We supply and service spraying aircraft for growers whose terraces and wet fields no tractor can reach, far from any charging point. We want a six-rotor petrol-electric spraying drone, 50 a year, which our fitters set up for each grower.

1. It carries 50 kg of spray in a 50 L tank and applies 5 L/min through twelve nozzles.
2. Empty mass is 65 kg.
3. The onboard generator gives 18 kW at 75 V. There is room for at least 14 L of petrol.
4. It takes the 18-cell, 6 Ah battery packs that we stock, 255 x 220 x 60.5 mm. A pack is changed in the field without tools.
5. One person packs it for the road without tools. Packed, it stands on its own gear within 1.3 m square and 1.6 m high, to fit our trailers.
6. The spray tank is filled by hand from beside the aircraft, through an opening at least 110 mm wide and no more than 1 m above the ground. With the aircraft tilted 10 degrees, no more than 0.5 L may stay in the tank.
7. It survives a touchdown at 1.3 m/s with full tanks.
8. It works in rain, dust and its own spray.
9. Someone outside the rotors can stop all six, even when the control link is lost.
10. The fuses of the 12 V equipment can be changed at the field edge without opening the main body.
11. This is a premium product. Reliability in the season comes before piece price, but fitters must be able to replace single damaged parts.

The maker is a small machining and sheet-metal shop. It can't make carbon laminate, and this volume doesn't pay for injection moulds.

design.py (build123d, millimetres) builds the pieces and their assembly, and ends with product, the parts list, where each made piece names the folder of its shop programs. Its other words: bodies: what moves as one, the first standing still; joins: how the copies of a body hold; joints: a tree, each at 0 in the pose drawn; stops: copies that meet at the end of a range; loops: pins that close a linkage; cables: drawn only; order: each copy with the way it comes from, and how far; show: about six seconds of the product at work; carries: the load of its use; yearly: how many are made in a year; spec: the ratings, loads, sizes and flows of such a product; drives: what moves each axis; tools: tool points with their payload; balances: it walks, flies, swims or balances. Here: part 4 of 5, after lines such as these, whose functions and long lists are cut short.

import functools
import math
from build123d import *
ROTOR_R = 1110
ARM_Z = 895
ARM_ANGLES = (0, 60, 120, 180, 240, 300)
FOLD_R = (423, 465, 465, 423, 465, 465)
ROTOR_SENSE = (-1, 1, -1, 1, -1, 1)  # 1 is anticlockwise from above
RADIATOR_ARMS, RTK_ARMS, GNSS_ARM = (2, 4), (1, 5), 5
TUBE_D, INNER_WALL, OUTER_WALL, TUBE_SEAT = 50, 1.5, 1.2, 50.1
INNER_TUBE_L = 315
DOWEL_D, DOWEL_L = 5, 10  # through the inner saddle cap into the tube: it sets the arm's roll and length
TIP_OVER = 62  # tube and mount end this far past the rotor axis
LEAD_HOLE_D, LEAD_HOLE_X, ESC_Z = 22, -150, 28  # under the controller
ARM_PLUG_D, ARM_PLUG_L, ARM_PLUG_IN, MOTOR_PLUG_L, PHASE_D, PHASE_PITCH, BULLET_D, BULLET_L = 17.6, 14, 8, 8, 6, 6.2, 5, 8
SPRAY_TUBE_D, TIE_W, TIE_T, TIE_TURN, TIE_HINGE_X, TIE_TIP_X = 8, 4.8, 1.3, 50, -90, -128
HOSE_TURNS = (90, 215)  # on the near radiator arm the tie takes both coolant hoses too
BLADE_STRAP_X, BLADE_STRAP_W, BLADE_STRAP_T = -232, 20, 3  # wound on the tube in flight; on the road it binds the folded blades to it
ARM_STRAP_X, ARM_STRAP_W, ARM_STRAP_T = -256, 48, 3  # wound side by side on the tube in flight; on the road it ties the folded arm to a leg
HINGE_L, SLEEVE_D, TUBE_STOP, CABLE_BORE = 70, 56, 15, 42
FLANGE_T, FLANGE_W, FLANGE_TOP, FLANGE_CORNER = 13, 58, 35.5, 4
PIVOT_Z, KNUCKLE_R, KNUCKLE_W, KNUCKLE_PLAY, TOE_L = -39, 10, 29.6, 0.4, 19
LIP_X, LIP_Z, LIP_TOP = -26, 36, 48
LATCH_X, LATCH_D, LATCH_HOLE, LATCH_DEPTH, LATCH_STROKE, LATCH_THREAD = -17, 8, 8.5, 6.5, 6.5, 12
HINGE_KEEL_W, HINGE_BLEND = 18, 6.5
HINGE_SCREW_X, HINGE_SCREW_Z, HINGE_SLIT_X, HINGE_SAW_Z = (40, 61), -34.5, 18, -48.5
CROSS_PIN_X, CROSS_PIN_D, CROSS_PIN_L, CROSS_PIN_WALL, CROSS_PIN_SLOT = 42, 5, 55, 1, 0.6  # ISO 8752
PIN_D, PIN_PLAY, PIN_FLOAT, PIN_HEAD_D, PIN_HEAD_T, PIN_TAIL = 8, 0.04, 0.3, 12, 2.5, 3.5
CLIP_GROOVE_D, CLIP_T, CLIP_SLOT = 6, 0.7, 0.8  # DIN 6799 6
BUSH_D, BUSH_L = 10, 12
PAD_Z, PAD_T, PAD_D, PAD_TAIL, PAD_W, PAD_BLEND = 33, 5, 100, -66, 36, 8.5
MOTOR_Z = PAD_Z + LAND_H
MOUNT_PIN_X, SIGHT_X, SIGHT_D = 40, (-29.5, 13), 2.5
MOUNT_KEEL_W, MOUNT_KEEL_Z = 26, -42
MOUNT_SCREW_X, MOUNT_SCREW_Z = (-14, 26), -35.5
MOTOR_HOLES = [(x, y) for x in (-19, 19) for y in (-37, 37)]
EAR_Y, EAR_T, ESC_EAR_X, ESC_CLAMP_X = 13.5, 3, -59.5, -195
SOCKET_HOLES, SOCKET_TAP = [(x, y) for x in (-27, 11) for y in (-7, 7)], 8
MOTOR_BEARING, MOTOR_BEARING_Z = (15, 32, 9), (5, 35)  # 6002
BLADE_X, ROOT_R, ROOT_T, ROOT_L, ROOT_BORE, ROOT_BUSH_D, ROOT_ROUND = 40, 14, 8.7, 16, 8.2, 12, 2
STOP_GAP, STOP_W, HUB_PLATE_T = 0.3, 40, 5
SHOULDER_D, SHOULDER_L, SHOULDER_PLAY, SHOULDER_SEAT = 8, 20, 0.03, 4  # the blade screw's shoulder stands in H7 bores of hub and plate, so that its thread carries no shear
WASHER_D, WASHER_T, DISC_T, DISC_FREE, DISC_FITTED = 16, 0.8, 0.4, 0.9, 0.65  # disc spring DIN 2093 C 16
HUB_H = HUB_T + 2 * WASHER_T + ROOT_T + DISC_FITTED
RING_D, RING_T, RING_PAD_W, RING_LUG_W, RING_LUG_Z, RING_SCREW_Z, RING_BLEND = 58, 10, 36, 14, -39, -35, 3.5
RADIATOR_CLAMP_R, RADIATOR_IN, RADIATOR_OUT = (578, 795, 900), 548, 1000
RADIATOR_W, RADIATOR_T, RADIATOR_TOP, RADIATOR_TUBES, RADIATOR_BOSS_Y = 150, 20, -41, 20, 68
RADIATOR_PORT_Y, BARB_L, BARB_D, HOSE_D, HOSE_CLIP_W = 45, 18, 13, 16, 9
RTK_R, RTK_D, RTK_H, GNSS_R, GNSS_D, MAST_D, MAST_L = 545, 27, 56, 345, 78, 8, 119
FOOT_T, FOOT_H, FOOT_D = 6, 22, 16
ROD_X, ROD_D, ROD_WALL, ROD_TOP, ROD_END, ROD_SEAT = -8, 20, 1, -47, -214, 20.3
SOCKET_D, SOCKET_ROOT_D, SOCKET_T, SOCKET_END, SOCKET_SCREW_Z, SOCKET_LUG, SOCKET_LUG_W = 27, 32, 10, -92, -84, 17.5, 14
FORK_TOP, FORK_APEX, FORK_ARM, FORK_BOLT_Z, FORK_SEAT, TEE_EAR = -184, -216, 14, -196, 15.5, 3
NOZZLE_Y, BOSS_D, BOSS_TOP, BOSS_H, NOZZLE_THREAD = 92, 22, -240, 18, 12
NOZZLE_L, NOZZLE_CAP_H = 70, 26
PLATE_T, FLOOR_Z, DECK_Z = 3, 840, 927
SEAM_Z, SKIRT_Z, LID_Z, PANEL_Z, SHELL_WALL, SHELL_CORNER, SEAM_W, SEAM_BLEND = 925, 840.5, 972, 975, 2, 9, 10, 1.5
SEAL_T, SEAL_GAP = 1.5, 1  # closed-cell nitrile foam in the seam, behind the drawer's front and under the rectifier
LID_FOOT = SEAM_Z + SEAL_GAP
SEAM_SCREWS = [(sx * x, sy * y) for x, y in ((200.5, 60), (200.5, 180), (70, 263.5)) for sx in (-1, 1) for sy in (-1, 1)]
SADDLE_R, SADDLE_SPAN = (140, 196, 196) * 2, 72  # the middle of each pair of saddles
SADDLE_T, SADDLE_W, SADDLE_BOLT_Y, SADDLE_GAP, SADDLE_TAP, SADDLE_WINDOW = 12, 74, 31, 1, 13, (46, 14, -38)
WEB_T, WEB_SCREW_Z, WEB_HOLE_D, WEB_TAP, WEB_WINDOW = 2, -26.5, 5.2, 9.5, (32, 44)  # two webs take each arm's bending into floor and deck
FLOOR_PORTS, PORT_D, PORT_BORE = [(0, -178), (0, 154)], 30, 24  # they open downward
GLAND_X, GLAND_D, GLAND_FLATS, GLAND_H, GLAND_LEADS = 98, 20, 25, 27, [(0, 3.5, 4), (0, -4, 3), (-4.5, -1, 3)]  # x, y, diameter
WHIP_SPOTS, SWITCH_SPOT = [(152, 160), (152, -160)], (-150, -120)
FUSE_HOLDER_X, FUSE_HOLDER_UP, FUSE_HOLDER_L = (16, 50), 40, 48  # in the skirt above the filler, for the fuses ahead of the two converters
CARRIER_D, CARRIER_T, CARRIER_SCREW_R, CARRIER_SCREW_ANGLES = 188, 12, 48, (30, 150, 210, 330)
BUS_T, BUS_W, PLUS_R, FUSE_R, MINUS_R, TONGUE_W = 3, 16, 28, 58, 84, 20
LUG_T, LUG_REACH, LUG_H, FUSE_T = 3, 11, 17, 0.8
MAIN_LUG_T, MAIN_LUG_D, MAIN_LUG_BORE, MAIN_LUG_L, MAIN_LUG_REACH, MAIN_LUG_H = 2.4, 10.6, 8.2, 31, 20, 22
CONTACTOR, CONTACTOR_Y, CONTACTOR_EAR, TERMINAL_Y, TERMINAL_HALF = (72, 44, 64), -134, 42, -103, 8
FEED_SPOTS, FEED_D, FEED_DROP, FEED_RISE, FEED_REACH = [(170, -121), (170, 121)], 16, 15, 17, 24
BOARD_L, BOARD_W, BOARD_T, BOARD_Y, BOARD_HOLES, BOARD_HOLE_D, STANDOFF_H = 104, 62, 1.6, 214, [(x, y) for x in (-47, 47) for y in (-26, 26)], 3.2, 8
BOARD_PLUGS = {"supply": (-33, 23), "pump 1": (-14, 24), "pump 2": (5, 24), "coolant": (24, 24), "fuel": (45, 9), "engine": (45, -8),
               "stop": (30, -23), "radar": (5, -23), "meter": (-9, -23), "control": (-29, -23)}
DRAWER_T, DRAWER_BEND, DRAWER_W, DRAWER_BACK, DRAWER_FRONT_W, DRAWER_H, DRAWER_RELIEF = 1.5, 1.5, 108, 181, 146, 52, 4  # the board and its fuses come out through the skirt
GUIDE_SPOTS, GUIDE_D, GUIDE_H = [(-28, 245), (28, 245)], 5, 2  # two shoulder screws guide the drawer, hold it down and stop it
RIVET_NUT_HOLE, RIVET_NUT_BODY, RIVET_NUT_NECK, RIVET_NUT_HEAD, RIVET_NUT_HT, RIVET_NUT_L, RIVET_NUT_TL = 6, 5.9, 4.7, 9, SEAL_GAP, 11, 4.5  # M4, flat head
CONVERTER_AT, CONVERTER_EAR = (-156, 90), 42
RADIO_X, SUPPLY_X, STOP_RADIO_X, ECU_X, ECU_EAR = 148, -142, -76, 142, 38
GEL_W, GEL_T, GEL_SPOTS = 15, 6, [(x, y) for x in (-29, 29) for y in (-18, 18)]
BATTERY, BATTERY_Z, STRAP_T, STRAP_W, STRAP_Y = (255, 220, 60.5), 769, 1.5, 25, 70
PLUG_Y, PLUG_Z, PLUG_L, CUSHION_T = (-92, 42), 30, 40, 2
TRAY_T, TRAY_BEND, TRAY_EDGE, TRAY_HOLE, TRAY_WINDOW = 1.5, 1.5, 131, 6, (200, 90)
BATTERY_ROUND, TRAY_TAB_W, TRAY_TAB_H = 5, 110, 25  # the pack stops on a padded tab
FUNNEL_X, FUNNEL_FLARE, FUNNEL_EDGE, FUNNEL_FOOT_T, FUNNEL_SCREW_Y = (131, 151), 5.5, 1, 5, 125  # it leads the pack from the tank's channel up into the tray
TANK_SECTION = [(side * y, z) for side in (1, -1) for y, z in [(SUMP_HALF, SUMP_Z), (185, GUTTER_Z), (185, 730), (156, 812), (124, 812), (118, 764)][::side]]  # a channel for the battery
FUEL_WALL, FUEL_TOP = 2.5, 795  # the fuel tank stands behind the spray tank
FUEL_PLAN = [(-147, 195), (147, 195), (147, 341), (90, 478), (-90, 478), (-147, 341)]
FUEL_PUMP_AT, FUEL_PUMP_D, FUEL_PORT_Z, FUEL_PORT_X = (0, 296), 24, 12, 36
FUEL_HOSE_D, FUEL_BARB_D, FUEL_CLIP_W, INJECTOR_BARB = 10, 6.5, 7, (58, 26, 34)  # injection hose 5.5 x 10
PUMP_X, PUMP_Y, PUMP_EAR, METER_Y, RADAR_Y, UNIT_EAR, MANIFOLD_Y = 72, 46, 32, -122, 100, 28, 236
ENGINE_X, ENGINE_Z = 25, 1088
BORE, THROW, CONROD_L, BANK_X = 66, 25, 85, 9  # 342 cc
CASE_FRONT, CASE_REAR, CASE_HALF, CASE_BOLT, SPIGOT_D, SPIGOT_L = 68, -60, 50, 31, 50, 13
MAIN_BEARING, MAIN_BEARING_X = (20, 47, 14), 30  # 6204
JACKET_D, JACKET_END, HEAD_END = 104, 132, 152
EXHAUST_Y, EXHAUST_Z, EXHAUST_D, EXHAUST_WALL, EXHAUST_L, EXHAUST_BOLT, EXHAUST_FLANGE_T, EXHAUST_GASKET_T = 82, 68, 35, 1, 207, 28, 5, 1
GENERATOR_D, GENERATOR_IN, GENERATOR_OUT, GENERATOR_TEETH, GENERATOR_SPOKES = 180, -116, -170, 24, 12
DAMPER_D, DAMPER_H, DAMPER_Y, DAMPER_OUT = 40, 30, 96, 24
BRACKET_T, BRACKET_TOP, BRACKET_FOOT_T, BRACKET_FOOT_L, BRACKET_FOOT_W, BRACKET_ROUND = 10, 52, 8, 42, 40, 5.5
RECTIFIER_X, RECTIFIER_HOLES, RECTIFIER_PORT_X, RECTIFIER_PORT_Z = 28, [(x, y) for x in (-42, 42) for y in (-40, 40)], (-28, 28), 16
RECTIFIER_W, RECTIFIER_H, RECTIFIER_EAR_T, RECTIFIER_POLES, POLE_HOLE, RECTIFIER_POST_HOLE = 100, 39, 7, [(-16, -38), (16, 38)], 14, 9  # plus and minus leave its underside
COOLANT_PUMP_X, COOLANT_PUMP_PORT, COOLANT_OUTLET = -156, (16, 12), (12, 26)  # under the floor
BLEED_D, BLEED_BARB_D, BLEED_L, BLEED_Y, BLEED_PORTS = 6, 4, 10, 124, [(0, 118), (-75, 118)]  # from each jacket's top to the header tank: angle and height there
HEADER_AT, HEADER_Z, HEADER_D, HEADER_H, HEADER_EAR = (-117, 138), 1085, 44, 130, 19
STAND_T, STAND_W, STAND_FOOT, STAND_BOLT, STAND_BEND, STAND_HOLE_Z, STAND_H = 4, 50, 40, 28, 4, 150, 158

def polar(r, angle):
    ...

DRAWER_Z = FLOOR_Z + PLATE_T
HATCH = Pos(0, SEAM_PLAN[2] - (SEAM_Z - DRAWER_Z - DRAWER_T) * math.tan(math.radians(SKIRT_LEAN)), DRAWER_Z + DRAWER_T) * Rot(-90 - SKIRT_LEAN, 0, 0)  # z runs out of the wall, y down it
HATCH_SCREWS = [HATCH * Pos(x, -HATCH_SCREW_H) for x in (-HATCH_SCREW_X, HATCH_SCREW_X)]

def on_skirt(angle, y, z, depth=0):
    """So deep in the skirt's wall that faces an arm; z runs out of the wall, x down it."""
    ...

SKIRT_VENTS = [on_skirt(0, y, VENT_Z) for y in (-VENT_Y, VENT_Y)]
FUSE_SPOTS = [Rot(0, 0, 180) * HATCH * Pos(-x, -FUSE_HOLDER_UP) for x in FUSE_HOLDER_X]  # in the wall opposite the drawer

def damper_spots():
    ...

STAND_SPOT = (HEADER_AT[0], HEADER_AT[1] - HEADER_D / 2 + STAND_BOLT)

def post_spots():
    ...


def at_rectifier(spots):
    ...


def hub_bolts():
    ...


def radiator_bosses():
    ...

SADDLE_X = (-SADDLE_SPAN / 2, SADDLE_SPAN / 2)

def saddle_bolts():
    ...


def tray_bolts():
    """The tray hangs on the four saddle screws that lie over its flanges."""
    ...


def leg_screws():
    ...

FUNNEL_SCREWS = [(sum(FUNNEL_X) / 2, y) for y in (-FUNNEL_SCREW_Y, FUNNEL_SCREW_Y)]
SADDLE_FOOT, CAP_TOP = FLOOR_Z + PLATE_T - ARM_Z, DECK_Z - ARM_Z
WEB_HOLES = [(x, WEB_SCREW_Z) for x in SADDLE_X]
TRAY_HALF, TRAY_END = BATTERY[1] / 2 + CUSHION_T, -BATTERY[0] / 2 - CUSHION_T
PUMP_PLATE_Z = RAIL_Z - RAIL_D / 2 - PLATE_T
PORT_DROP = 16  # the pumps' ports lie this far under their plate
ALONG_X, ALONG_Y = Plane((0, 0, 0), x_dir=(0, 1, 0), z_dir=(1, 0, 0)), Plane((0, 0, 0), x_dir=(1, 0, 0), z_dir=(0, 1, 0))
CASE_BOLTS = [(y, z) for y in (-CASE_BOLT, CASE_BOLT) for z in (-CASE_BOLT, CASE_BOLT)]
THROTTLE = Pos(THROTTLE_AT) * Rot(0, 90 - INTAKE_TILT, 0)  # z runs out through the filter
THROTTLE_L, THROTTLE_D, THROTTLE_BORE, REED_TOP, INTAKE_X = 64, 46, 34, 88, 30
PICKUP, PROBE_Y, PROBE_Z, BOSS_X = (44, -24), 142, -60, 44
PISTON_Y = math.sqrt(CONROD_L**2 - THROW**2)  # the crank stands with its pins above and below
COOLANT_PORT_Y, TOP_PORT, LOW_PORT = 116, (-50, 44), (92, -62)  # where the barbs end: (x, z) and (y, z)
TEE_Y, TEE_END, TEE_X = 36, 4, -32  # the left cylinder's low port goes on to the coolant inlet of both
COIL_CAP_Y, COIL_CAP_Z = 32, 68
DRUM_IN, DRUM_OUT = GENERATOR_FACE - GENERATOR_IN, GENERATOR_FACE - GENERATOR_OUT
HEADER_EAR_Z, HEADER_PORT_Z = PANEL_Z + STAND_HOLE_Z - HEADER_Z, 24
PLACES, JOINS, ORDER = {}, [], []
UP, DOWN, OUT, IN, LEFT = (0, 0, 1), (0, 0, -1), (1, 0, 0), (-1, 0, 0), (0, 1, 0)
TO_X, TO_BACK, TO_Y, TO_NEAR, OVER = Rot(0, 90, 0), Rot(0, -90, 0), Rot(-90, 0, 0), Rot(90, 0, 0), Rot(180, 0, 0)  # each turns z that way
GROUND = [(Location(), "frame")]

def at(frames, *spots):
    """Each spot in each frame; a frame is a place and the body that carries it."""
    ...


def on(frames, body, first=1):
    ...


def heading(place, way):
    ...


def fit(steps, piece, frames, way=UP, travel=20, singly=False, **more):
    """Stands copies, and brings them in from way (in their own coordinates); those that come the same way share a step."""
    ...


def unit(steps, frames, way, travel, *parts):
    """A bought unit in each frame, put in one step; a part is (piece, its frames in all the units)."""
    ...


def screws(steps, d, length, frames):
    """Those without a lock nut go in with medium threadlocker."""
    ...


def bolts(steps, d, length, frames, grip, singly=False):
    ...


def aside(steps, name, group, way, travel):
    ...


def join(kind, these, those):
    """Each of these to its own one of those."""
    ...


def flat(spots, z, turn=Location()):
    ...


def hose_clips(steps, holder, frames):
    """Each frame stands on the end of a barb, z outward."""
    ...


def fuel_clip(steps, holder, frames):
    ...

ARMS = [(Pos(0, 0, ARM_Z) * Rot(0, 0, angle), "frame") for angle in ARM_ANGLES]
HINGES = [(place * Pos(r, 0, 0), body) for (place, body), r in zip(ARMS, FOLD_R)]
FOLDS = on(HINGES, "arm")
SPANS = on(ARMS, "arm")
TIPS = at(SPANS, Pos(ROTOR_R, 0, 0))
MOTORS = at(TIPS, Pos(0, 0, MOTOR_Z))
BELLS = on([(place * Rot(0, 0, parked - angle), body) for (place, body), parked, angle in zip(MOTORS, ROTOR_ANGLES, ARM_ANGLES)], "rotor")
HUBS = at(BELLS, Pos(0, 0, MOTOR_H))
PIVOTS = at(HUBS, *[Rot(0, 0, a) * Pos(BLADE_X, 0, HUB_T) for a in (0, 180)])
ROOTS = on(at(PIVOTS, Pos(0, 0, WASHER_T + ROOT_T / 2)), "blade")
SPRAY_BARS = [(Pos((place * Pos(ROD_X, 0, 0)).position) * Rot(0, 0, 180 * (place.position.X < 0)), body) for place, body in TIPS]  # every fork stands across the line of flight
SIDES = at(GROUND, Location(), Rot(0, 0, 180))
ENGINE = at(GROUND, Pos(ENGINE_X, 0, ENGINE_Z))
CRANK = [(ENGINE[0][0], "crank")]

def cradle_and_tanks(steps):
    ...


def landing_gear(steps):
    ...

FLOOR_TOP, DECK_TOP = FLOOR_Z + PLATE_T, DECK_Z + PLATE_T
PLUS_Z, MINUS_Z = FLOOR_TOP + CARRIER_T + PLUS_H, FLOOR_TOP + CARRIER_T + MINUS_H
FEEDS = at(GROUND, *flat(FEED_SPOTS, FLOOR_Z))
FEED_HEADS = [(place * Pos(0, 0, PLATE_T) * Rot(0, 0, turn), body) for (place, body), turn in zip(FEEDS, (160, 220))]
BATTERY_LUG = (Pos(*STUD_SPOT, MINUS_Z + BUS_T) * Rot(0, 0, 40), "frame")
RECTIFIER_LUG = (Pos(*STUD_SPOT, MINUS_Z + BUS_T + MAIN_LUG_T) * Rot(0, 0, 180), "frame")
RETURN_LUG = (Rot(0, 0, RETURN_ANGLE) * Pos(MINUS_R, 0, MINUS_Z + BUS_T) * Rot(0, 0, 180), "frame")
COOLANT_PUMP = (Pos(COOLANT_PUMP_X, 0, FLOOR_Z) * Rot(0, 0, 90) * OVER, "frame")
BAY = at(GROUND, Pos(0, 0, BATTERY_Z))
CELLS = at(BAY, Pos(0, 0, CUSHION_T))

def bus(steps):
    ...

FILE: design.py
def centre_body(steps):
    floor, deck, lid = [], [], []
    roots = [(place * Pos(r, 0, 0), body) for (place, body), r in zip(ARMS, SADDLE_R)]
    saddles = lambda frames: at(frames, *[Pos(x, 0, 0) for x in SADDLE_X])
    fit(floor, "Floor plate", at(GROUND, Pos(0, 0, FLOOR_Z)))
    fit(floor, "Floor grommet", at(GROUND, *flat(FLOOR_PORTS, FLOOR_TOP)))
    for k, root in enumerate(roots, 1):
        group, webs = [], at([root], *[Rot(0, 0, a) * Pos(0, -SADDLE_W / 2, 0) * TO_NEAR for a in (0, 180)])
        fit(group, "Root web", webs[:1])
        fit(group, "Saddle", saddles([root]), LEFT)
        fit(group, "Root web", webs[1:])
        screws(group, 5, 10, at(webs, *flat(WEB_HOLES, WEB_T)))
        aside(floor, f"arm root {k}", group, UP, 20)
    screws(floor, 5, 12, at(GROUND, *flat([s for s in saddle_bolts() if s not in tray_bolts()], FLOOR_Z, OVER)))
    bus(floor)
    fit(floor, "Manifold", at(SIDES, Pos(0, -MANIFOLD_Y, FLOOR_Z) * OVER))
    screws(floor, 3, 6, at(SIDES, *flat([(-UNIT_EAR, MANIFOLD_Y), (UNIT_EAR, MANIFOLD_Y)], FLOOR_Z - EAR_T, OVER)))
    barbs = [Pos(0, *COOLANT_PUMP_PORT) * turn * Pos(0, 0, 22 + BARB_L) for turn in (TO_BACK, Rot(0, 0, 180) * TO_BACK)] + [Pos(COOLANT_OUTLET[0], -24 - BARB_L, COOLANT_OUTLET[1]) * TO_NEAR]
    hose_clips(floor, fit(floor, "Coolant pump", [COOLANT_PUMP]), at([COOLANT_PUMP], *barbs))
    screws(floor, 3, 6, at(GROUND, *flat([(COOLANT_PUMP_X, -UNIT_EAR), (COOLANT_PUMP_X, UNIT_EAR)], FLOOR_Z - EAR_T, OVER)))
    group = []
    tray = fit(group, "Battery tray", BAY)
    join("glue", fit(group, "Battery cushion", BAY, UP, 70), tray)
    join("glue", fit(group, "Side cushion", at(CELLS, *[Pos(0, 0, BATTERY[2] / 2) * turn * Pos(0, 0, -TRAY_HALF) for turn in (TO_Y, TO_NEAR)])), tray)
    join("glue", fit(group, "End cushion", at(BAY, Pos(TRAY_END, 0, (TRAY_TAB_H + CUSHION_T) / 2) * TO_X)), tray)
    aside(floor, "battery tray", group, DOWN, 40)
    screws(floor, 5, 12, at(GROUND, *flat(tray_bolts(), FLOOR_Z - TRAY_T, OVER)))
    fit(floor, "Battery funnel", CELLS, DOWN, 40)
    screws(floor, 4, 8, at(GROUND, *flat(FUNNEL_SCREWS, FLOOR_Z - FUNNEL_FOOT_T, OVER)))
    aside(steps, "floor", floor, UP, 120)
    screws(steps, 5, 12, at(GROUND, *flat(leg_screws(), FLOOR_TOP)))
    skirt, drawer, board = [], [], at(GROUND, Pos(0, BOARD_Y, FLOOR_TOP + STANDOFF_H))
    wall = fit(skirt, "Skirt", at(GROUND, Pos(0, 0, SEAM_Z)))
    join("crimp", fit(skirt, "Rivet nut", at(GROUND, *HATCH_SCREWS)), wall)
    join("glue", fit(skirt, "Hatch seal", at(GROUND, HATCH)), wall)
    join("glue", fit(skirt, "Arm collar", at(GROUND, *[on_skirt(a, 0, ARM_Z, SHELL_WALL) * OVER for a in ARM_ANGLES])), wall)
    join("glue", fit(skirt, "Seam seal", at(GROUND, Pos(0, 0, SEAM_Z))), wall)
    fit(skirt, "Vent", at(GROUND, *SKIRT_VENTS))
    fit(skirt, "Panel nut", at(at(GROUND, *SKIRT_VENTS), Pos(0, 0, -SHELL_WALL) * OVER))
    holders = at(GROUND, *FUSE_SPOTS)
    fit(skirt, "Fuse holder", holders, UP, FUSE_HOLDER_L + 5)
    fit(skirt, "Gland nut", at(holders, Pos(0, 0, -SHELL_WALL) * OVER), UP, FUSE_HOLDER_L)
    aside(steps, "skirt", skirt, UP, 100)
    sheet = fit(drawer, "Board drawer", at(GROUND, Pos(0, 0, DRAWER_Z)))
    join("press", fit(drawer, "Standoff", at(board, *flat(BOARD_HOLES, -STANDOFF_H)), DOWN), sheet)
    aside(steps, "board drawer", drawer, LEFT, 100)
    fit(steps, "Guide screw", at(GROUND, *flat(GUIDE_SPOTS, FLOOR_TOP)))
    fit(steps, "Auxiliary board", board, UP, 90)
    screws(steps, 3, 6, at(board, *flat(BOARD_HOLES, BOARD_T)))
    screws(steps, 4, 12, at(at(GROUND, *HATCH_SCREWS), Pos(0, 0, RIVET_NUT_HT + DRAWER_T)))
    tubes = fit(steps, "Inner tube", at(HINGES, TO_X * Pos(0, 0, -TUBE_STOP - INNER_TUBE_L)), UP, 180)
    join("clamp", caps := fit(steps, "Saddle cap", saddles(roots), UP, 45), tubes)
    join("press", fit(steps, "Dowel", at(roots, Pos(SADDLE_X[0], 0, CAP_TOP - DOWEL_L))), caps[::2])
    plate = fit(deck, "Deck", at(GROUND, Pos(0, 0, DECK_Z)))
    for piece, spots, d, length in (("Engine post", post_spots(), 8, 16), ("Rectifier post", at_rectifier(RECTIFIER_HOLES), 4, 10)):
        fit(deck, piece, at(GROUND, *flat(spots, DECK_TOP)))
        screws(deck, d, length, at(GROUND, *flat(spots, DECK_Z, OVER)))
    join("glue", pads := fit(deck, "Damping pad", at(GROUND, *flat(GEL_SPOTS, DECK_TOP))), plate)
    join("glue", pads, fit(deck, "Flight controller", at(GROUND, Pos(0, 0, DECK_TOP + GEL_T))))
    for piece, x in (("Radio", RADIO_X), ("Avionics supply", SUPPLY_X), ("Stop receiver", STOP_RADIO_X)):  # on adhesive tape
        join("glue", fit(deck, piece, at(GROUND, Pos(x, 0, DECK_TOP))), plate)
    aside(steps, "deck", deck, UP, 30)
    screws(steps, 5, 45, at(GROUND, *flat(saddle_bolts(), DECK_TOP)))
    roof, under = at(GROUND, Pos(0, 0, PANEL_Z)), -SHELL_WALL
    rectifier = at(roof, Pos(RECTIFIER_X, 0, 0))
    cover = fit(lid, "Lid", at(GROUND, Pos(0, 0, LID_FOOT)))
    join("glue", fit(lid, "Rectifier seal", rectifier), cover)
    fit(lid, "Gland", at(roof, Pos(GLAND_X, 0, 0)))
    fit(lid, "Gland nut", at(roof, Pos(GLAND_X, 0, under) * OVER))
    fit(lid, "Engine controller", at(roof, Pos(ECU_X, 0, 0) * Rot(0, 0, 90)))
    bolts(lid, 4, 12, at(roof, *flat([(ECU_X, -ECU_EAR), (ECU_X, ECU_EAR)], EAR_T)), EAR_T + SHELL_WALL)
    fit(lid, "Whip antenna", at(roof, *flat(WHIP_SPOTS, 0)))
    fit(lid, "Stop switch", at(roof, Pos(*SWITCH_SPOT, 0)), DOWN, 25)
    fit(lid, "Panel nut", at(roof, *flat(WHIP_SPOTS, under, OVER), Pos(*SWITCH_SPOT, 0)))
    aside(steps, "lid", lid, UP, 55)
    bolts(steps, 3, 10, at(GROUND, *flat(SEAM_SCREWS, LID_FOOT + SHELL_WALL)), 2 * SHELL_WALL + SEAL_GAP, singly=True)
    hose_clips(steps, fit(steps, "Rectifier", rectifier), at(rectifier, *[Pos(x, -RECTIFIER_W / 2 - BARB_L, RECTIFIER_PORT_Z) * TO_NEAR for x in RECTIFIER_PORT_X]))
    screws(steps, 4, 16, at(rectifier, *flat(RECTIFIER_HOLES, RECTIFIER_EAR_T)))
    fit(steps, "Damper", at(roof, *flat(damper_spots(), 0)), UP, 25)
    stands, header = at(roof, Pos(HEADER_AT[0], HEADER_AT[1] - HEADER_D / 2, 0) * Rot(0, 0, 180)), at(GROUND, Pos(*HEADER_AT, HEADER_Z))
    fit(steps, "Header stand", stands)
    screws(steps, 8, 16, at(roof, Pos(*STAND_SPOT, STAND_T)))
    unit(steps, header, LEFT, 20, ("Header tank", header), ("Header cap", at(header, Pos(0, 0, HEADER_H))))
    screws(steps, 4, 12, at(stands, *[Pos(x, STAND_T, STAND_HOLE_Z) * TO_Y for x in (-HEADER_EAR, HEADER_EAR)]))
    hose_clips(steps, ["Header tank-1"], at(header, Pos(0, 0, -BARB_L) * OVER, Pos(-HEADER_D / 2 - BARB_L, 0, HEADER_PORT_Z) * TO_BACK))


def battery(steps):
    """Last of all, and the way it is changed: along the tank's channel, with its leads swung aside."""
    unit(steps, CELLS, OUT, BATTERY[0], ("Battery", CELLS), ("Battery plug", at(CELLS, *[Pos(BATTERY[0] / 2, y, PLUG_Z) * TO_X for y in PLUG_Y])))
    steps[-1] = {"put": steps[-1]["put"], "path": [[480, 0, 0], [0, 0, -300], [900, 0, 0]]}  # in under the front arm, and up in front of the tank
    straps = fit(steps, "Battery strap", at(BAY, Pos(0, -STRAP_Y, 0), Pos(0, STRAP_Y, 0)), in_place="tied")
    join("tie", straps, ["Battery tray-1"])
    join("tie", straps, ["Battery-1"])


def power_unit(steps):
    group, throttle = [], at(ENGINE, THROTTLE)
    banks = [at(ENGINE, Pos(-side * BANK_X, 0, 0)) for side in (1, -1)]
    lean = math.degrees(math.asin(THROW / CONROD_L))
    turns = [Location(), Rot(0, 180, 0) * OVER * Rot(0, 180, 0)]  # the right bank is the left one turned about the crankshaft
    conrods = on([(bank[0][0] * turn * Pos(0, 0, THROW) * Rot(-lean, 0, 0), "") for bank, turn in zip(banks, turns)], "rod")
    pistons = on([(bank[0][0] * turn * Pos(0, PISTON_Y, 0), "") for bank, turn in zip(banks, turns)], "piston")
    intake = at(throttle, Pos(0, 0, THROTTLE_L / 2))
    unit(group, ENGINE, UP, 20, ("Crankcase", ENGINE), ("Left cylinder", banks[0]), ("Right cylinder", banks[1]),
         ("Spark plug", [(bank[0][0] * turn * Pos(0, HEAD_END - 2, 0) * TO_Y, "frame") for bank, turn in zip(banks, turns)]),
         ("Main bearing", at(ENGINE, TO_X * Pos(0, 0, MAIN_BEARING_X), TO_BACK * Pos(0, 0, MAIN_BEARING_X))), ("Crankshaft", CRANK), ("Connecting rod", conrods), ("Piston", pistons),
         ("Intake elbow", ENGINE), ("Throttle body", throttle), ("Throttle servo", throttle), ("Throttle valve", [(throttle[0][0], "throttle")]),
         ("Filter boot", intake), ("Filter gauze", intake), ("Filter lid", intake), ("Ignition coil", ENGINE))
    fuel_clip(group, ["Throttle body-1"], at(throttle, Pos(INJECTOR_BARB) * TO_Y))
    faces = at(ENGINE, Pos(CASE_FRONT, 0, 0), Pos(CASE_REAR, 0, 0) * Rot(0, 0, 180))
    fit(group, "Engine bracket", faces, OUT, 135)
    starter, generator = (at([face], Pos(BRACKET_T, 0, 0) * Location(ALONG_X)) for face in faces)
    fit(group, "Starter", starter, UP, 35)
    drum = [(generator[0][0], "crank")]
    unit(group, generator, UP, 125, ("Generator carrier", generator), ("Generator stator", generator), ("Generator winding", generator), ("Generator rotor", drum), ("Generator magnets", drum))
    fit(group, "Screw M6x25", at(starter + generator, *flat(CASE_BOLTS, 6)), UP, 130)
    fit(group, "Rotor nut", at(drum, Pos(0, 0, DRUM_OUT)))
    for k, (bank, side) in enumerate(zip(banks, (1, -1)), 1):
        low = [Pos(0, TEE_END, LOW_PORT[1]) * TO_NEAR, Pos(TEE_X, TEE_Y, LOW_PORT[1]) * TO_BACK * Rot(0, 0, 90)] if side > 0 else [Pos(0, -LOW_PORT[0], LOW_PORT[1]) * TO_Y]
        barbs = [Pos(TOP_PORT[0], side * COOLANT_PORT_Y, TOP_PORT[1]) * TO_BACK, *low]
        hose_clips(group, [("Left cylinder-1", "Right cylinder-1")[k - 1]], at(bank, *barbs))
        pipe, port = [], at(bank, Pos(0, side * EXHAUST_Y, EXHAUST_Z + EXHAUST_GASKET_T))
        fit(group, "Exhaust gasket", at(port, Pos(0, 0, -EXHAUST_GASKET_T)), UP, 160)
        flange = fit(pipe, "Exhaust flange", port)
        for piece in ("Exhaust pipe", "Exhaust collar"):
            join("weld", fit(pipe, piece, at(port, Pos(0, 0, EXHAUST_FLANGE_T)), UP, EXHAUST_L + 5), flange)  # TIG
        aside(group, f"exhaust {k}", pipe, UP, 160)
        screws(group, 5, 16, at(port, *flat([(-EXHAUST_BOLT, 0), (EXHAUST_BOLT, 0)], EXHAUST_FLANGE_T)))
    aside(steps, "power unit", group, UP, 260)
    screws(steps, 8, 16, at(GROUND, *flat(damper_spots(), PANEL_Z + DAMPER_H + BRACKET_FOOT_T)))


def ring_clamps(steps, frames, tubes, travel):
    join("clamp", fit(steps, "Ring clamp", frames, OUT, travel), tubes)
    screws(steps, 3, 14, at(frames, Pos(0, RING_LUG_W / 2, RING_SCREW_Z) * TO_Y))


def pad_screws(steps, frames, x=0, length=10, through=EAR_T):
    screws(steps, 4, length, at(frames, *flat([(x, -EAR_Y), (x, EAR_Y)], PAD_Z + through)))


def arms(steps):
    pick = lambda items, numbers: [items[k] for k in numbers]
    inner = [f"Inner tube-{k + 1}" for k in range(len(ARMS))]
    gnss = at([ARMS[GNSS_ARM]], Pos(GNSS_R, 0, 0))
    ring_clamps(steps, gnss, [inner[GNSS_ARM]], 110)
    join("clamp", fixed := fit(steps, "Fixed half", HINGES, OUT, 60), inner)
    tubes = []
    for k, fold in enumerate(FOLDS):
        half = []
        moving = fit(half, "Moving half", [fold])
        join("press", fit(half, "Pivot bush", at([fold], *[Pos(0, 0, PIVOT_Z) * turn * Pos(0, 0, KNUCKLE_W / 2 - BUSH_L) for turn in (TO_Y, TO_NEAR)]), UP, 30), moving)
        outer = fit(half, "Long outer tube" if FOLD_R[k] == min(FOLD_R) else "Short outer tube", at([fold], TO_X * Pos(0, 0, TUBE_STOP)), UP, 60)
        join("clamp", moving, outer)
        aside(steps, f"outer arm {k + 1}", half, heading(fold[0], OUT), 30)
        tubes += outer
    pins = at(HINGES, Pos(0, FLANGE_W / 2, PIVOT_Z) * TO_Y)
    fit(steps, "Pivot pin", pins, UP, 65)
    fit(steps, "Pivot clip", at(pins, Pos(0, 0, -FLANGE_W - PIN_FLOAT - CLIP_SLOT + 0.05) * Rot(0, 0, -90)), IN, 12)
    latches = at(FOLDS, Pos(LATCH_X, 0, LIP_TOP))
    unit(steps, latches, UP, 25, ("Latch body", latches), ("Latch pin", on(latches, "latch")))
    for frames, side, halves in ((HINGES, -1, fixed), (FOLDS, 1, [f"Moving half-{k + 1}" for k in range(len(ARMS))])):
        join("press", fit(steps, "Cross pin", at(frames, Pos(side * CROSS_PIN_X, -CROSS_PIN_L / 2, 0) * TO_Y), UP, 60), halves)
        screws(steps, 4, 16, at(frames, *[Pos(side * x, HINGE_KEEL_W / 2, HINGE_SCREW_Z) * TO_Y for x in HINGE_SCREW_X]))
    rtk = at(pick(SPANS, RTK_ARMS), Pos(RTK_R, 0, 0))
    ring_clamps(steps, rtk, pick(tubes, RTK_ARMS), 650)
    hung = []
    for r in RADIATOR_CLAMP_R:
        hung += (rings := at(pick(SPANS, RADIATOR_ARMS), Pos(r, 0, 0) * OVER))
        ring_clamps(steps, rings, pick(tubes, RADIATOR_ARMS), ROTOR_R + TIP_OVER + RING_T - r)
    ring_clamps(steps, at(TIPS, Pos(ESC_CLAMP_X, 0, 0)), tubes, 270)
    join("clamp", mounts := fit(steps, "Motor mount", TIPS, OUT, 100), tubes)
    join("press", fit(steps, "Cross pin", at(TIPS, Pos(MOUNT_PIN_X, -CROSS_PIN_L / 2, 0) * TO_Y), UP, 60), mounts)
    screws(steps, 5, 25, at(TIPS, *[Pos(x, MOUNT_KEEL_W / 2, MOUNT_SCREW_Z) * TO_Y for x in MOUNT_SCREW_X]))
    join("glue", fit(steps, "Tip lamp", at(TIPS, Pos(TIP_OVER, 0, 0) * TO_X)), tubes)
    for k, tip in enumerate(TIPS, 1):  # the arm's leads are drawn out of the lead hole, plugged in, and fed back
        controller, port = [], at([tip], Pos(LEAD_HOLE_X, 0, ESC_Z))
        unit(controller, [tip], UP, 20, ("Speed controller", [tip]), ("Controller boot", at(port, OVER)))
        join("press", fit(controller, "Arm plug", port, DOWN, 30), [f"Speed controller-{k}"])
        aside(steps, f"controller {k}", controller, UP, 25)
    pad_screws(steps, TIPS, ESC_CLAMP_X)
    pad_screws(steps, TIPS, ESC_EAR_X, 8)
    join("press", fit(steps, "Motor plug", at(TIPS, Pos(PAD_TAIL - 2, 0, PAD_Z + EAR_T)), OUT, 15), [f"Speed controller-{k + 1}" for k in range(len(ARMS))])
    unit(steps, MOTORS, UP, 40, ("Motor base", MOTORS), ("Motor stator", MOTORS), ("Motor winding", MOTORS), ("Motor bearing", at(MOTORS, *[Pos(0, 0, z) for z in MOTOR_BEARING_Z])),
         ("Motor bell", BELLS), ("Motor magnets", BELLS))
    screws(steps, 5, 16, at(TIPS, *flat(MOTOR_HOLES, PAD_Z - PAD_T, OVER)))
    fit(steps, "Radiator hanger", at(hung, Pos(0, 0, PAD_Z)))
    pad_screws(steps, hung)
    radiators = pick(SPANS, RADIATOR_ARMS)
    cores = fit(steps, "Radiator", radiators, DOWN)
    hose_clips(steps, cores, at(radiators, *[Pos(RADIATOR_IN - BARB_L, y, RADIATOR_TOP - RADIATOR_T / 2) * TO_BACK for y in (-RADIATOR_PORT_Y, RADIATOR_PORT_Y)]))
    screws(steps, 4, 12, at(radiators, *flat(radiator_bosses(), -PAD_Z)))
    feet = fit(steps, "Antenna foot", at(gnss + rtk, Pos(0, 0, PAD_Z)))
    pad_screws(steps, gnss + rtk, length=12, through=FOOT_T)
    mast = fit(steps, "Mast", at(gnss, Pos(0, 0, PAD_Z + FOOT_T)))
    join("glue", mast + fit(steps, "RTK antenna", at(rtk, Pos(0, 0, PAD_Z + FOOT_H))), feet)
    join("glue", fit(steps, "GNSS antenna", at(gnss, Pos(0, 0, PAD_Z + FOOT_T + MAST_L))), mast)
    bare = [k for k in range(len(ARMS)) if k not in RADIATOR_ARMS]
    for piece, some in (("Tube tie", bare + [RADIATOR_ARMS[0]]), ("Hose tie", RADIATOR_ARMS[1:])):
        join("tie", fit(steps, piece, at(pick(HINGES, some), Pos(TIE_HINGE_X, 0, 0) * Rot(TIE_TURN, 0, 0)), in_place="tied"), pick(inner, some))
    join("tie", fit(steps, "Tube tie", at(pick(TIPS, bare), Pos(TIE_TIP_X, 0, 0)), in_place="tied"), pick(tubes, bare))
    join("tie", fit(steps, "Blade strap", at(TIPS, Pos(BLADE_STRAP_X, 0, 0) * TO_BACK), in_place="tied"), tubes)
    join("tie", fit(steps, "Arm strap", at(TIPS, Pos(ARM_STRAP_X, 0, 0) * TO_BACK), in_place="tied"), tubes)

def spray_bars(steps):
    sockets = at(TIPS, Pos(ROD_X, 0, 0))
    held = fit(steps, "Rod socket", sockets, DOWN)
    screws(steps, 4, 16, at(TIPS, *flat(SOCKET_HOLES, MOUNT_KEEL_Z - SOCKET_T, OVER)))
    join("clamp", held, fit(steps, "Drop rod", at(SPRAY_BARS, Pos(0, 0, ROD_END)), DOWN, 50))
    bolts(steps, 3, 20, at(sockets, Pos(SOCKET_LUG_W / 2, -SOCKET_LUG, SOCKET_SCREW_Z) * TO_X), SOCKET_LUG_W)
    fit(steps, "Fork", SPRAY_BARS, DOWN, 35)
    fit(steps, "Hose tee", at(SPRAY_BARS, Pos(-FORK_SEAT, 0, FORK_BOLT_Z)), IN)
    bolts(steps, 3, 40, at(SPRAY_BARS, Pos(-FORK_SEAT - TEE_EAR, 0, FORK_BOLT_Z) * TO_BACK), 2 * FORK_SEAT + TEE_EAR)
    nozzles = at(SPRAY_BARS, *[Rot(0, 0, a) * Pos(0, NOZZLE_Y, BOSS_TOP - BOSS_H) for a in (0, 180)])
    unit(steps, nozzles, DOWN, 30, ("Nozzle body", nozzles), ("Nozzle cap", at(nozzles, Pos(0, 0, -NOZZLE_L))))
    fit(steps, "Nozzle inlet", at(nozzles, Pos(0, 0, BOSS_H)), singly=True)


def propellers(steps):
    fit(steps, "Hub", HUBS)
    fit(steps, "Blade washer", PIVOTS)
    for piece, sense in (("Anticlockwise blade", 1), ("Clockwise blade", -1)):
        roots = [root for k, root in enumerate(ROOTS) if ROTOR_SENSE[k // 2] == sense]
        unit(steps, roots, UP, 20, (piece, roots), ("Blade bush", at(roots, Pos(0, 0, -ROOT_T / 2))))
    fit(steps, "Blade washer", at(PIVOTS, Pos(0, 0, WASHER_T + ROOT_T)))
    fit(steps, "Blade spring", at(PIVOTS, Pos(0, 0, 2 * WASHER_T + ROOT_T)))
    fit(steps, "Hub plate", at(HUBS, Pos(0, 0, HUB_H)))
    fit(steps, "Blade screw", at(PIVOTS, Pos(0, 0, -SHOULDER_SEAT)), UP, 35)
    screws(steps, 4, 35, at(HUBS, *flat(hub_bolts(), HUB_H + HUB_PLATE_T)))


for stage in (cradle_and_tanks, landing_gear, centre_body, power_unit, arms, spray_bars, propellers, battery):
    stage(ORDER)


def copies(piece, shape):
    return [place * shape for place, _ in PLACES[piece]]


# Supply rails; the power leads are silicone, 200 C, and wear a braided sleeve through tubes and hinges
#   75 V, 240 A in hover, 630 A for seconds; everything on it is rated 100 V
#     sources: generator (3 x 25 mm2) to rectifier (300 A fuse), and battery (300 A fuse); their plus leads (35 mm2) meet in the contactor unit, their minus leads on the minus ring
#     the engine controller governs the throttle to 74 V and 12 A of charge, by the rectifier's voltage and current sensors and by the contactor unit's battery current;
#       the pack's thermistor reaches that unit through the signal pins of its plug and feed-through
#     at 127 kg the hover takes all that the generator gives, and the battery takes climbs and gusts; in heat or at height the tank is filled less
#     contactor to plus ring; from there a 100 A fuse and 10 mm2 to the plug of each speed controller (40 A in hover, 105 A for seconds), with a signal lead from the flight controller;
#       each has three 16 mm2 leads to its motor (94 A in hover, 178 A for seconds) and a 12 V lead to its lamp
#     ahead of the contactor, each with its fuse: starter (30 A, in the rectifier; its relay is worked by the engine controller), converter (10 A) and avionics supply (2 A), both in the skirt, behind 20 A and 5 A in the contactor unit
#     stop: the contactor's coil runs through the stop receiver, which has a radio link of its own, and through one pole of the stop switch; either leaves all six rotors dead
#       receiver and coil (12 V, 0.3 A) are fed by the avionics supply, and at a second input from the stop switch's live terminal, so that neither converter alone can drop the contactor
#   5 V, 1 A and 12 V, 0.9 A: avionics supply to the stop receiver and the flight controller, which feeds the radio, the GNSS receiver and, from its own RTK receiver, the two RTK antennas
#   12 V, 17 A: converter (30 A) to the auxiliary board, with a fuse in each branch
#     spray pumps (3.8 A, 5 A fuse each) on the board's two MOSFETs, pulsed by the flight controller
#     coolant pump (4.2 A, 7.5 A fuse)
#     through the stop switch's other pole (7.5 A fuse): fuel pump (2.1 A), whose level sensor reports to the flight controller, and engine controller (2 A)
#       with ignition coil, injector, throttle servo, crank pickup, air sensor and coolant probe
#     height radar (0.15 A) and the board's 5 V regulator (2 A fuse), which feeds the flow meter and the flight controller's second supply input
# Coolant hoses, the fuel line and the spray tubes are listed with the cables
CABLES = []
RED, DARK, BLUE, PALE, AMBER = "#c8281e rubber", "black rubber", "#1663d8 rubber", "#c9cacc plastic", "#d8892b rubber"


def via(frame, *points):
    place, body = frame
    return [(body, (place * Pos(point)).position) for point in points]


def lay(d, finish, *corners, bend=6):
    """Straights between the corners, and at each an arc of so many diameters, or the largest that has room."""
    bodies, points = zip(*[corner if isinstance(corner, tuple) and isinstance(corner[0], str) else ("frame", Vector(corner)) for corner in corners])
    legs = [b - a for a, b in zip(points, points[1:])]
    halves = [0] + [math.tan(math.radians(a.get_angle(b)) / 2) for a, b in zip(legs, legs[1:])] + [0]
    room = [leg.length / max(a + b, 0.001) for leg, a, b in zip(legs, halves, halves[1:])]
    radii = [0] + [min(bend * d, a, b) for a, b in zip(room, room[1:])] + [0]
    through = []
    for k, leg in enumerate(legs):
        way = leg.normalized()
        for body, point in ((bodies[k], points[k] + way * radii[k] * halves[k]), (bodies[k + 1], points[k + 1] - way * radii[k + 1] * halves[k + 1])):
            if not through or body != through[-1][0] or (point - Vector(through[-1][1])).length > 1:
                through.append([body, [round(v, 1) for v in point], [round(v, 3) for v in way]])
    CABLES.append({"d": d, "finish": finish, "through": through})


UNDER_FLOOR, PORT_Z, FC_Z, MAIN_LEAD_D = FLOOR_Z - 11, PUMP_PLATE_Z - PORT_DROP, DECK_TOP + GEL_T + 8, 11
CONTACTOR_TOP, ECU_TOP = FLOOR_TOP + CONTACTOR[2], PANEL_Z + 34


def plug(name, rise=0):
    x, y = BOARD_PLUGS[name]
    return x, BOARD_Y + y, FLOOR_TOP + STANDOFF_H + BOARD_T + rise


def through_gland(k, z):
    """From that height under the lid, up through a hole of the gland and over into the engine controller."""
    x, y, _ = GLAND_LEADS[k]
    high = ECU_TOP + 14 + 5 * (x < 0)
    return [(GLAND_X + x, y, z), (GLAND_X + x, y, high), (ECU_X - 14 - 2 * x, y, high), (ECU_X - 14 - 2 * x, y, ECU_TOP)]


def tied(x, turn, out):
    """Two corners that lay a tube or lead against an arm, so far out from its wall, where a tie holds it."""
    return [(x + step, *polar(TUBE_D / 2 + out, turn - 90)) for step in (-10, 10)]


def arm_leads():
    """Under the cross pins and through the hinge; the waves in the outer tube hold 50 mm of slack, of which folding takes 38."""
    socket = ESC_Z - ARM_PLUG_L
    for root, hinge, fold, tip in zip(ARMS, HINGES, FOLDS, TIPS):
        def along(start, y, out_x, out_y):
            waves = [(70 + 55 * k, y, -19 * (-1) ** k) for k in range(1, 6)]
            return [*via(hinge, (-220, *start), (-130, y, -15), (-30, y, -15)), *via(fold, (30, y, -15), (76, y, -15), *waves, (392, y, -15)), *via(tip, (out_x, max(y, out_y, key=abs), -12), (out_x, out_y, socket))]

        plus = FUSE_R + LUG_REACH
        lay(6, RED, *via(root, (plus, 0, PLUS_Z + LUG_H - ARM_Z), (plus, 0, 16)), *along((1.5, 16), 1.5, LEAD_HOLE_X - 3, 3.2), bend=3.15)
        lay(6, DARK, *via(root, (MINUS_R, -LUG_REACH, MINUS_Z + BUS_T + LUG_H - ARM_Z), (MINUS_R, -LUG_REACH, 9)), *along((-6, 9), -4.6, LEAD_HOLE_X - 3, -3.2), bend=3.15)
        lay(3, DARK, *via(root, (10, 5, DECK_TOP + GEL_T - ARM_Z), (10, 5, 21), (70, 9, 21), (92, 9, 14)), *along((8, 12), 7, LEAD_HOLE_X + 4, 3), bend=5)
        lay(3, DARK, *via(tip, (LEAD_HOLE_X + 4, -3, socket), (LEAD_HOLE_X + 4, -3, -8), (TIP_OVER - 12, 0, -8)))
        for y in (-PHASE_PITCH, 0, PHASE_PITCH):
            lay(PHASE_D, DARK, *via(tip, (PAD_TAIL - 2 + MOTOR_PLUG_L, y, MOTOR_Z + 4), (-47.5, y, MOTOR_Z + 4)))


def supply_leads():
    """The battery's leads come up beside its way out."""
    case, (length, width, _), pole = RECTIFIER_X - RECTIFIER_W / 2, CONTACTOR, PANEL_Z + SEAL_GAP
    front, (plus, minus) = CONTACTOR_Y + width / 2, at_rectifier(RECTIFIER_POLES)
    for y in (-9, 0, 9):
        z = ENGINE_Z - math.sqrt(61**2 - y * y)
        lay(8, AMBER, (ENGINE_X + GENERATOR_IN - 5, y, z), (-74, y, z), (case - 20, y, PANEL_Z + 24), (case, y, PANEL_Z + 24))
    lay(MAIN_LEAD_D, RED, (*plus, pole), (*plus, ARM_Z), (22, front + 22, ARM_Z), (22, front, ARM_Z), bend=3.2)
    lay(MAIN_LEAD_D, DARK, (*minus, pole), (*minus, DECK_TOP + 14), *via(RECTIFIER_LUG, (MAIN_LUG_REACH, 0, MAIN_LUG_H + 14), (MAIN_LUG_REACH, 0, MAIN_LUG_H)))
    barrel = lambda frame, z, *reaches: via(frame, *[(FEED_REACH + more, 0, z) for more in reaches])
    face, low, high = BATTERY[0] / 2 + PLUG_L, BATTERY_Z + CUSHION_T + PLUG_Z, FLOOR_Z - FEED_DROP
    lay(MAIN_LEAD_D, RED, (face, PLUG_Y[1], low), (196, PLUG_Y[1], low), (300, PLUG_Y[1] - 6, low + 14), (300, FEED_SPOTS[0][1], high), *barrel(FEEDS[0], -FEED_DROP, 0))
    lay(MAIN_LEAD_D, "#8a2018 rubber", (face, PLUG_Y[0], low), (240, PLUG_Y[0], low), (250, 20, low - 18), (262, FEED_SPOTS[1][1], high), *barrel(FEEDS[1], -FEED_DROP, 0), bend=4)
    level = FLOOR_TOP + FEED_RISE
    lay(MAIN_LEAD_D, RED, *barrel(FEED_HEADS[0], FEED_RISE, 0), (108, -98, level), (64, CONTACTOR_Y + 12, level - 2), (length / 2, CONTACTOR_Y + 12, level - 2))
    lay(MAIN_LEAD_D, DARK, *barrel(FEED_HEADS[1], FEED_RISE, 0, 16), *via(BATTERY_LUG, *[(MAIN_LUG_L + more, 0, MAIN_LUG_D / 2) for more in (16, 0)]))
    (_, lug), high = via(RETURN_LUG, (LUG_REACH, 0, LUG_H))[0], CONTACTOR_TOP - 4
    lay(6, DARK, lug, (lug.X, lug.Y, high), (lug.X, front, high))
    (x, y), low = CONVERTER_AT, FLOOR_TOP + CARRIER_T + 2.5
    lay(4, DARK, (-length / 2, CONTACTOR_Y + 14, low), (-54, CONTACTOR_Y + 14, low), (-70, -70, low), (-70, 56, low), (-100, y - 18, low), (x + 25, y - 18, low))
    lay(6, DARK, (x + 25, y + 4, FLOOR_TOP + 5), (-80, y + 4, FLOOR_TOP + 5), (-25, 104, FLOOR_TOP + 5), (-25, 104, FLOOR_TOP + 48), (-27, 170, FLOOR_TOP + 44), plug("supply", 32), plug("supply"), bend=3.2)
    lay(6, DARK, (RECTIFIER_X + RECTIFIER_W / 2, 24, PANEL_Z + 16), (110, 24, PANEL_Z + 16), (122, 20, ENGINE_Z - 52), (122, 20, ENGINE_Z - 27))
    rise = lambda x, z: [(x, CONTACTOR_Y, CONTACTOR_TOP), (x, CONTACTOR_Y, z)]
    lay(3, DARK, *rise(-18, FC_Z - 4), (-86, -116, FC_Z - 4), (SUPPLY_X + 12, -60, FC_Z - 6), (SUPPLY_X + 12, -18, FC_Z - 6))
    lay(4, DARK, (SUPPLY_X + 25, 10, FC_Z - 6), (-104, 10, FC_Z - 6), (-84, 23, FC_Z), (-62, 23, FC_Z), (-39, 23, FC_Z))
    lay(3, DARK, *rise(-12, FC_Z), (-30, -70, FC_Z), (STOP_RADIO_X + 10, -44, FC_Z - 6), (STOP_RADIO_X + 10, -15, FC_Z - 6))
    lay(3, DARK, (SUPPLY_X + 25, -6, FC_Z - 6), (STOP_RADIO_X - 20, -6, FC_Z - 6))
    x, y = SWITCH_SPOT
    lay(2, RED, (STOP_RADIO_X - 15, -15, FC_Z - 6), (STOP_RADIO_X - 15, -48, FC_Z - 6), (x, y + 4, FC_Z), (x, y + 4, PANEL_Z - SHELL_WALL - 12), bend=4)
    lay(3, DARK, (STOP_RADIO_X - 10, -15, FC_Z - 6), (STOP_RADIO_X - 10, -50, FC_Z - 6), (x + 3, y, FC_Z), (x + 3, y, PANEL_Z - SHELL_WALL - 12), bend=4)
    lay(3, DARK, *rise(16, FC_Z - 7), (82, -70, FC_Z - 7), *through_gland(2, FC_Z - 7), bend=3.3)
    rear = CONTACTOR_Y - width / 2
    for holder, d, x in zip(at(GROUND, *FUSE_SPOTS), (5, 3), (FUSE_HOLDER_X[0], 26)):  # each runs out to its fuse and back
        _, end = via(holder, (0, 0, -FUSE_HOLDER_L))[0]
        lay(d, DARK, (x, rear, end.Z), (x, rear - 16, end.Z), (end.X, end.Y + 16, end.Z), end)


def board_leads():
    """Each lies in a loop behind the board that rolls out as the drawer is drawn; those of the pumps go down between the tanks."""
    (_, far), between, turn, top = FLOOR_PORTS[1], (TANK_SECTION[1][0] + FUEL_PLAN[0][1]) / 2, MINUS_R + 16, FLOOR_TOP + 41
    loop = lambda name, lane, more, back: [plug(name), (*plug(name)[:2], top + more), (lane, DRAWER_BACK - 16, top + more), (lane, back, top + more)]

    def down(name, lane, x, y, more=0):
        low = FLOOR_TOP + 14 + more
        return [*loop(name, lane, more, turn), (lane, turn, low), (x, far + y, low), (x, far + y, UNDER_FLOOR - 4)]

    def up(name, lane, z):
        return [*loop(name, lane, 0, turn + 24), (lane, turn + 24, DECK_Z - 12), (lane, DRAWER_BACK + 4, DECK_Z - 12), (lane, DRAWER_BACK + 4, z)]

    belly = lambda x, z: [(x, between, UNDER_FLOOR - 30), (x, between, z)]
    for name, side in (("pump 1", -1), ("pump 2", 1)):
        lay(4, DARK, *down(name, side * 14, side * 5, 8, 4), *belly(side * 24, PORT_Z - 12), (side * PUMP_X, PUMP_Y + 96, PORT_Z - 12), (side * PUMP_X, PUMP_Y + 62, PORT_Z - 12), bend=3.3)
    lay(3, DARK, *down("radar", 9.5, 9, 1), *belly(14, PORT_Z + 6), (14, RADAR_Y + 30, PORT_Z + 6), bend=4)
    lay(3, DARK, *down("meter", -9.5, -9, 1), *belly(-14, PORT_Z - 16), (-34, 60, PORT_Z - 16), (-34, -40, PORT_Z - 16), (0, METER_Y, PORT_Z - 28), (0, METER_Y, PORT_Z - 10), bend=4)
    lay(4, DARK, *down("coolant", -5, -4, -8), (-100, far - 10, UNDER_FLOOR - 8), (-150, 108, UNDER_FLOOR - 18), (-168, 60, FLOOR_Z - 30), (-168, 22, FLOOR_Z - 30), bend=3.3)
    x, y = FUEL_PUMP_AT
    lay(4, DARK, *down("fuel", 5, 4, -8, -4), (8, 200, FUEL_TOP + FUEL_PORT_Z), (x, y - 50, FUEL_TOP + FUEL_PORT_Z), (x, y - 14, FUEL_TOP + FUEL_PORT_Z), bend=3.3)
    lay(4, DARK, *up("control", -33, FC_Z + 2), (-30, 60, FC_Z + 2), (-30, 28, FC_Z + 2), bend=3.3)
    x, y = SWITCH_SPOT
    lay(4, DARK, *up("stop", 22, FC_Z + 8), (22, 140, FC_Z + 8), (-84, 122, FC_Z + 8), (-108, 0, FC_Z + 6), (x - 3, y, FC_Z + 2), (x - 3, y, PANEL_Z - SHELL_WALL - 12), bend=3.3)
    lay(4, DARK, *up("engine", 30, FC_Z + 2), (30, 140, FC_Z + 2), (86, 70, FC_Z + 2), *through_gland(0, FC_Z + 2), bend=3.3)
    lay(3, DARK, (39, -4, FC_Z + 6), *through_gland(1, FC_Z + 6), bend=4)
    lay(3, DARK, (39, 14, FC_Z - 4), (RADIO_X - 25, 12, FC_Z - 6))
    for x, y in WHIP_SPOTS:
        lay(2.5, DARK, (x, math.copysign(18, y), FC_Z - 5), (x, y, FC_Z - 2), (x, y, PANEL_Z - 9))


def antenna_leads():
    """Down the mast, along the arm, in through the floor and up to the flight controller."""
    def inside(side, x):
        y, low = FLOOR_PORTS[side > 0][1] - 3.5 * (side > 0), UNDER_FLOOR + 2
        rise = [(x, y, FC_Z)] if side < 0 else [(x, y, DECK_Z - 12), (x + 6, 74, DECK_Z - 12), (x + 6, 54, FC_Z)]
        return [(72, side * 186 + x, low), (30, y + x, low), (x, y, low), *rise, (rise[-1][0], side * 28, FC_Z)]

    top = PAD_Z + FOOT_T + MAST_L
    lay(3, DARK, *via(ARMS[GNSS_ARM], (GNSS_R - 11, 0, top + 0.5), (GNSS_R - 11, 0, 42), (GNSS_R - 30, -30, 24), (GNSS_R - 40, -36, -62), (250, -46, -60)), *inside(-1, 2), bend=4)
    for k in RTK_ARMS:
        side = math.copysign(1, ARMS[k][0].x_axis.direction.Y)
        lay(2.5, DARK, *via(SPANS[k], (RTK_R - 12, 0, PAD_Z + FOOT_H + 3), (RTK_R - 26, 0, PAD_Z + FOOT_H + 3), (RTK_R - 26, 26, 26), (RTK_R - 40, 34, -8)), *via(FOLDS[k], (20, 35, -30)),
            *via(HINGES[k], (-24, 36, -30), *tied(TIE_HINGE_X, TIE_TURN + 14, 1.6)[::-1]), *via(ARMS[k], (300, 30, -58), (250, side * 38, -64)), *inside(side, side - 1), bend=5)


def engine_leads():
    throttle, coil = (ENGINE[0][0] * THROTTLE, "frame"), ENGINE_X + CASE_FRONT + 13
    start = lambda y, z: [(ECU_X + 22, y, PANEL_Z + z), (ECU_X + 44, y, PANEL_Z + z)]
    for side in (-1, 1):
        x, y = ENGINE_X - side * BANK_X, side * (HEAD_END + 28)
        lay(7, DARK, (coil, side * COIL_CAP_Y, ENGINE_Z + COIL_CAP_Z), (coil, side * 62, ENGINE_Z + COIL_CAP_Z), (coil + 6, side * 90, ENGINE_Z), (coil - 14, side * 134, ENGINE_Z - 62), (x, y, ENGINE_Z - 62), (x, y, ENGINE_Z - 9), bend=4)
    lay(4, DARK, *start(-16, 14), (ECU_X + 30, -58, PANEL_Z + 40), (coil + 12, -47, ENGINE_Z - 30), (coil + 12, -47, ENGINE_Z + 36), (coil + 5, -8, ENGINE_Z + 43), (coil + 5, -8, ENGINE_Z + 57))
    lay(3, RED, *start(0, 18), (ECU_X + 36, 0, ENGINE_Z - 58), (138, 0, ENGINE_Z - 54), (138, 0, ENGINE_Z - 37))
    lay(3, DARK, *start(12, 14), (ECU_X + 26, 52, PANEL_Z + 40), (coil + 9, 44, ENGINE_Z - 30), (coil + 18, 36, ENGINE_Z + 90), *via(throttle, (26, 48, -12), (10, 48, -12)))
    lay(3, DARK, *start(18, 14), (ECU_X + 28, 58, PANEL_Z + 40), (coil + 12, 47, ENGINE_Z - 30), (coil + 22, 28, ENGINE_Z + 80), *via(throttle, (60, 4, -5), (44, 4, -5)))
    lay(3, DARK, *start(24, 14), (ECU_X + 30, 64, PANEL_Z + 40), (coil + 15, 50, ENGINE_Z - 30), (coil + 22, 44, ENGINE_Z + 84), *via(throttle, (-28, 44, -40), (-28, 40, -6), (-28, 17, -6)))
    x, y, z = ENGINE_X + PICKUP[0], PICKUP[1], ENGINE_Z - CASE_HALF - 8
    lay(3, DARK, (x, y, z), (x, y, z - 10), (ECU_X - 10, y, z - 10), (ECU_X - 10, y, ECU_TOP))
    lay(3, DARK, (RECTIFIER_X + RECTIFIER_W / 2, -22, PANEL_Z + 20), (ECU_X - 22, -22, PANEL_Z + 20))
    x, z = ENGINE_X + BANK_X, ENGINE_Z + PROBE_Z
    lay(3, PALE, (x, -PROBE_Y, z), (x, -PROBE_Y, PANEL_Z + 30), (86, -PROBE_Y, PANEL_Z + 30), (140, -126, PANEL_Z + 6), (ECU_X + 44, -70, PANEL_Z + 6), *start(-24, 7)[::-1])
    (x, y), z = FUEL_PUMP_AT, FUEL_TOP + FUEL_PORT_Z
    lay(FUEL_HOSE_D, DARK, (x + FUEL_PORT_X, y, z), (100, y, z), (100, y + 14, PANEL_Z + 14), (104, 160, PANEL_Z + 14), (100, 128, ENGINE_Z + 80),
        *via(throttle, (INJECTOR_BARB[0], 90, INJECTOR_BARB[2]), INJECTOR_BARB), bend=4)


def coolant_hoses():
    """The pump feeds both cylinders from below, 10 L/min each; one returns by the near radiator and the rectifier, the other by the far radiator and the header tank."""
    barb_z, barb_y, port_z = RADIATOR_TOP - RADIATOR_T / 2, RADIATOR_PORT_Y, PANEL_Z + RECTIFIER_PORT_Z
    radiator = lambda k, y: via(SPANS[k], (RADIATOR_IN - BARB_L - 36, y, barb_z), (RADIATOR_IN - BARB_L, y, barb_z))
    far, near = RADIATOR_ARMS
    (inlet, outlet), port_y = (RECTIFIER_X + x for x in RECTIFIER_PORT_X), -RECTIFIER_W / 2 - BARB_L
    x, z, low = COOLANT_PUMP_X + COOLANT_PUMP_PORT[0], FLOOR_Z - COOLANT_PUMP_PORT[1], ENGINE_Z + LOW_PORT[1]
    top = lambda side: (ENGINE_X - side * BANK_X + TOP_PORT[0], side * COOLANT_PORT_Y, ENGINE_Z + TOP_PORT[1])
    in_tie = lambda turn: via(HINGES[near], *[(TIE_HINGE_X + x, *polar(TUBE_D / 2 + HOSE_D / 2 + out, turn - 90)) for x, out in ((-36, 0), (6, 0), (66, 26))])
    left, (out_y, out_z) = ENGINE_X - BANK_X, COOLANT_OUTLET
    lay(HOSE_D, BLUE, (COOLANT_PUMP_X - 24 - BARB_L, out_y, FLOOR_Z - out_z), (-262, out_y, FLOOR_Z - out_z), (-268, 70, ARM_Z), (-240, 70, PANEL_Z + 14), (-104, 68, PANEL_Z + 14),
        (-56, TEE_Y, low), (left + TEE_X, TEE_Y, low), bend=4)
    lay(HOSE_D, BLUE, (left, TEE_END, low), (left, -24, low), (ENGINE_X + BANK_X, -64, low), (ENGINE_X + BANK_X, -LOW_PORT[0], low))
    lay(HOSE_D, BLUE, top(-1), (-72, -COOLANT_PORT_Y - 4, top(-1)[2] - 4), (-78, -210, 1044), *in_tie(HOSE_TURNS[1]), *radiator(near, -barb_y))
    lay(HOSE_D, BLUE, (inlet, port_y, port_z), (inlet, -150, port_z), (-46, -250, port_z + 4), *in_tie(HOSE_TURNS[0]), *radiator(near, barb_y))
    lay(HOSE_D, BLUE, (x, -22 - BARB_L, z), (x, -205, z - 3), (-66, -318, z - 3), (-48, -314, 940), (-4, -244, port_z - 2), (outlet, -150, port_z), (outlet, port_y, port_z))
    lay(HOSE_D, BLUE, top(1), (-83, COOLANT_PORT_Y, top(1)[2]), (-83, 200, 1066), (-66, 310, 960), *via(ARMS[far], (420, -62, -30)), *radiator(far, -barb_y))
    side = (HEADER_AT[0] - HEADER_D / 2 - BARB_L, HEADER_AT[1], HEADER_Z + HEADER_PORT_Z)
    lay(HOSE_D, BLUE, side, (side[0] - 52, side[1] + 6, side[2]), (-226, 240, 980), *via(ARMS[far], (420, 62, -30)), *radiator(far, barb_y))
    lay(HOSE_D, BLUE, (*HEADER_AT, HEADER_Z - BARB_L), (*HEADER_AT, PANEL_Z + 18), (HEADER_AT[0], 200, PANEL_Z + 18), (-98, 304, PANEL_Z), (-98, 316, z - 3), (x, 205, z - 3), (x, 22 + BARB_L, z))
    for side, (angle, height) in zip((1, -1), BLEED_PORTS):  # the air rises to the header tank
        nipple = Vector(ENGINE_X - side * BANK_X, side * BLEED_Y, ENGINE_Z + JACKET_D / 2 + BLEED_L)
        port = [Vector(*HEADER_AT, HEADER_Z + height) + Vector(polar(HEADER_D / 2 + BLEED_L + more, angle)) for more in (30, 0)]
        lay(BLEED_D, DARK, nipple, nipple + (0, 0, 26), *[(-50, -100, port[0].Z - 14)] * (side < 0), *port)
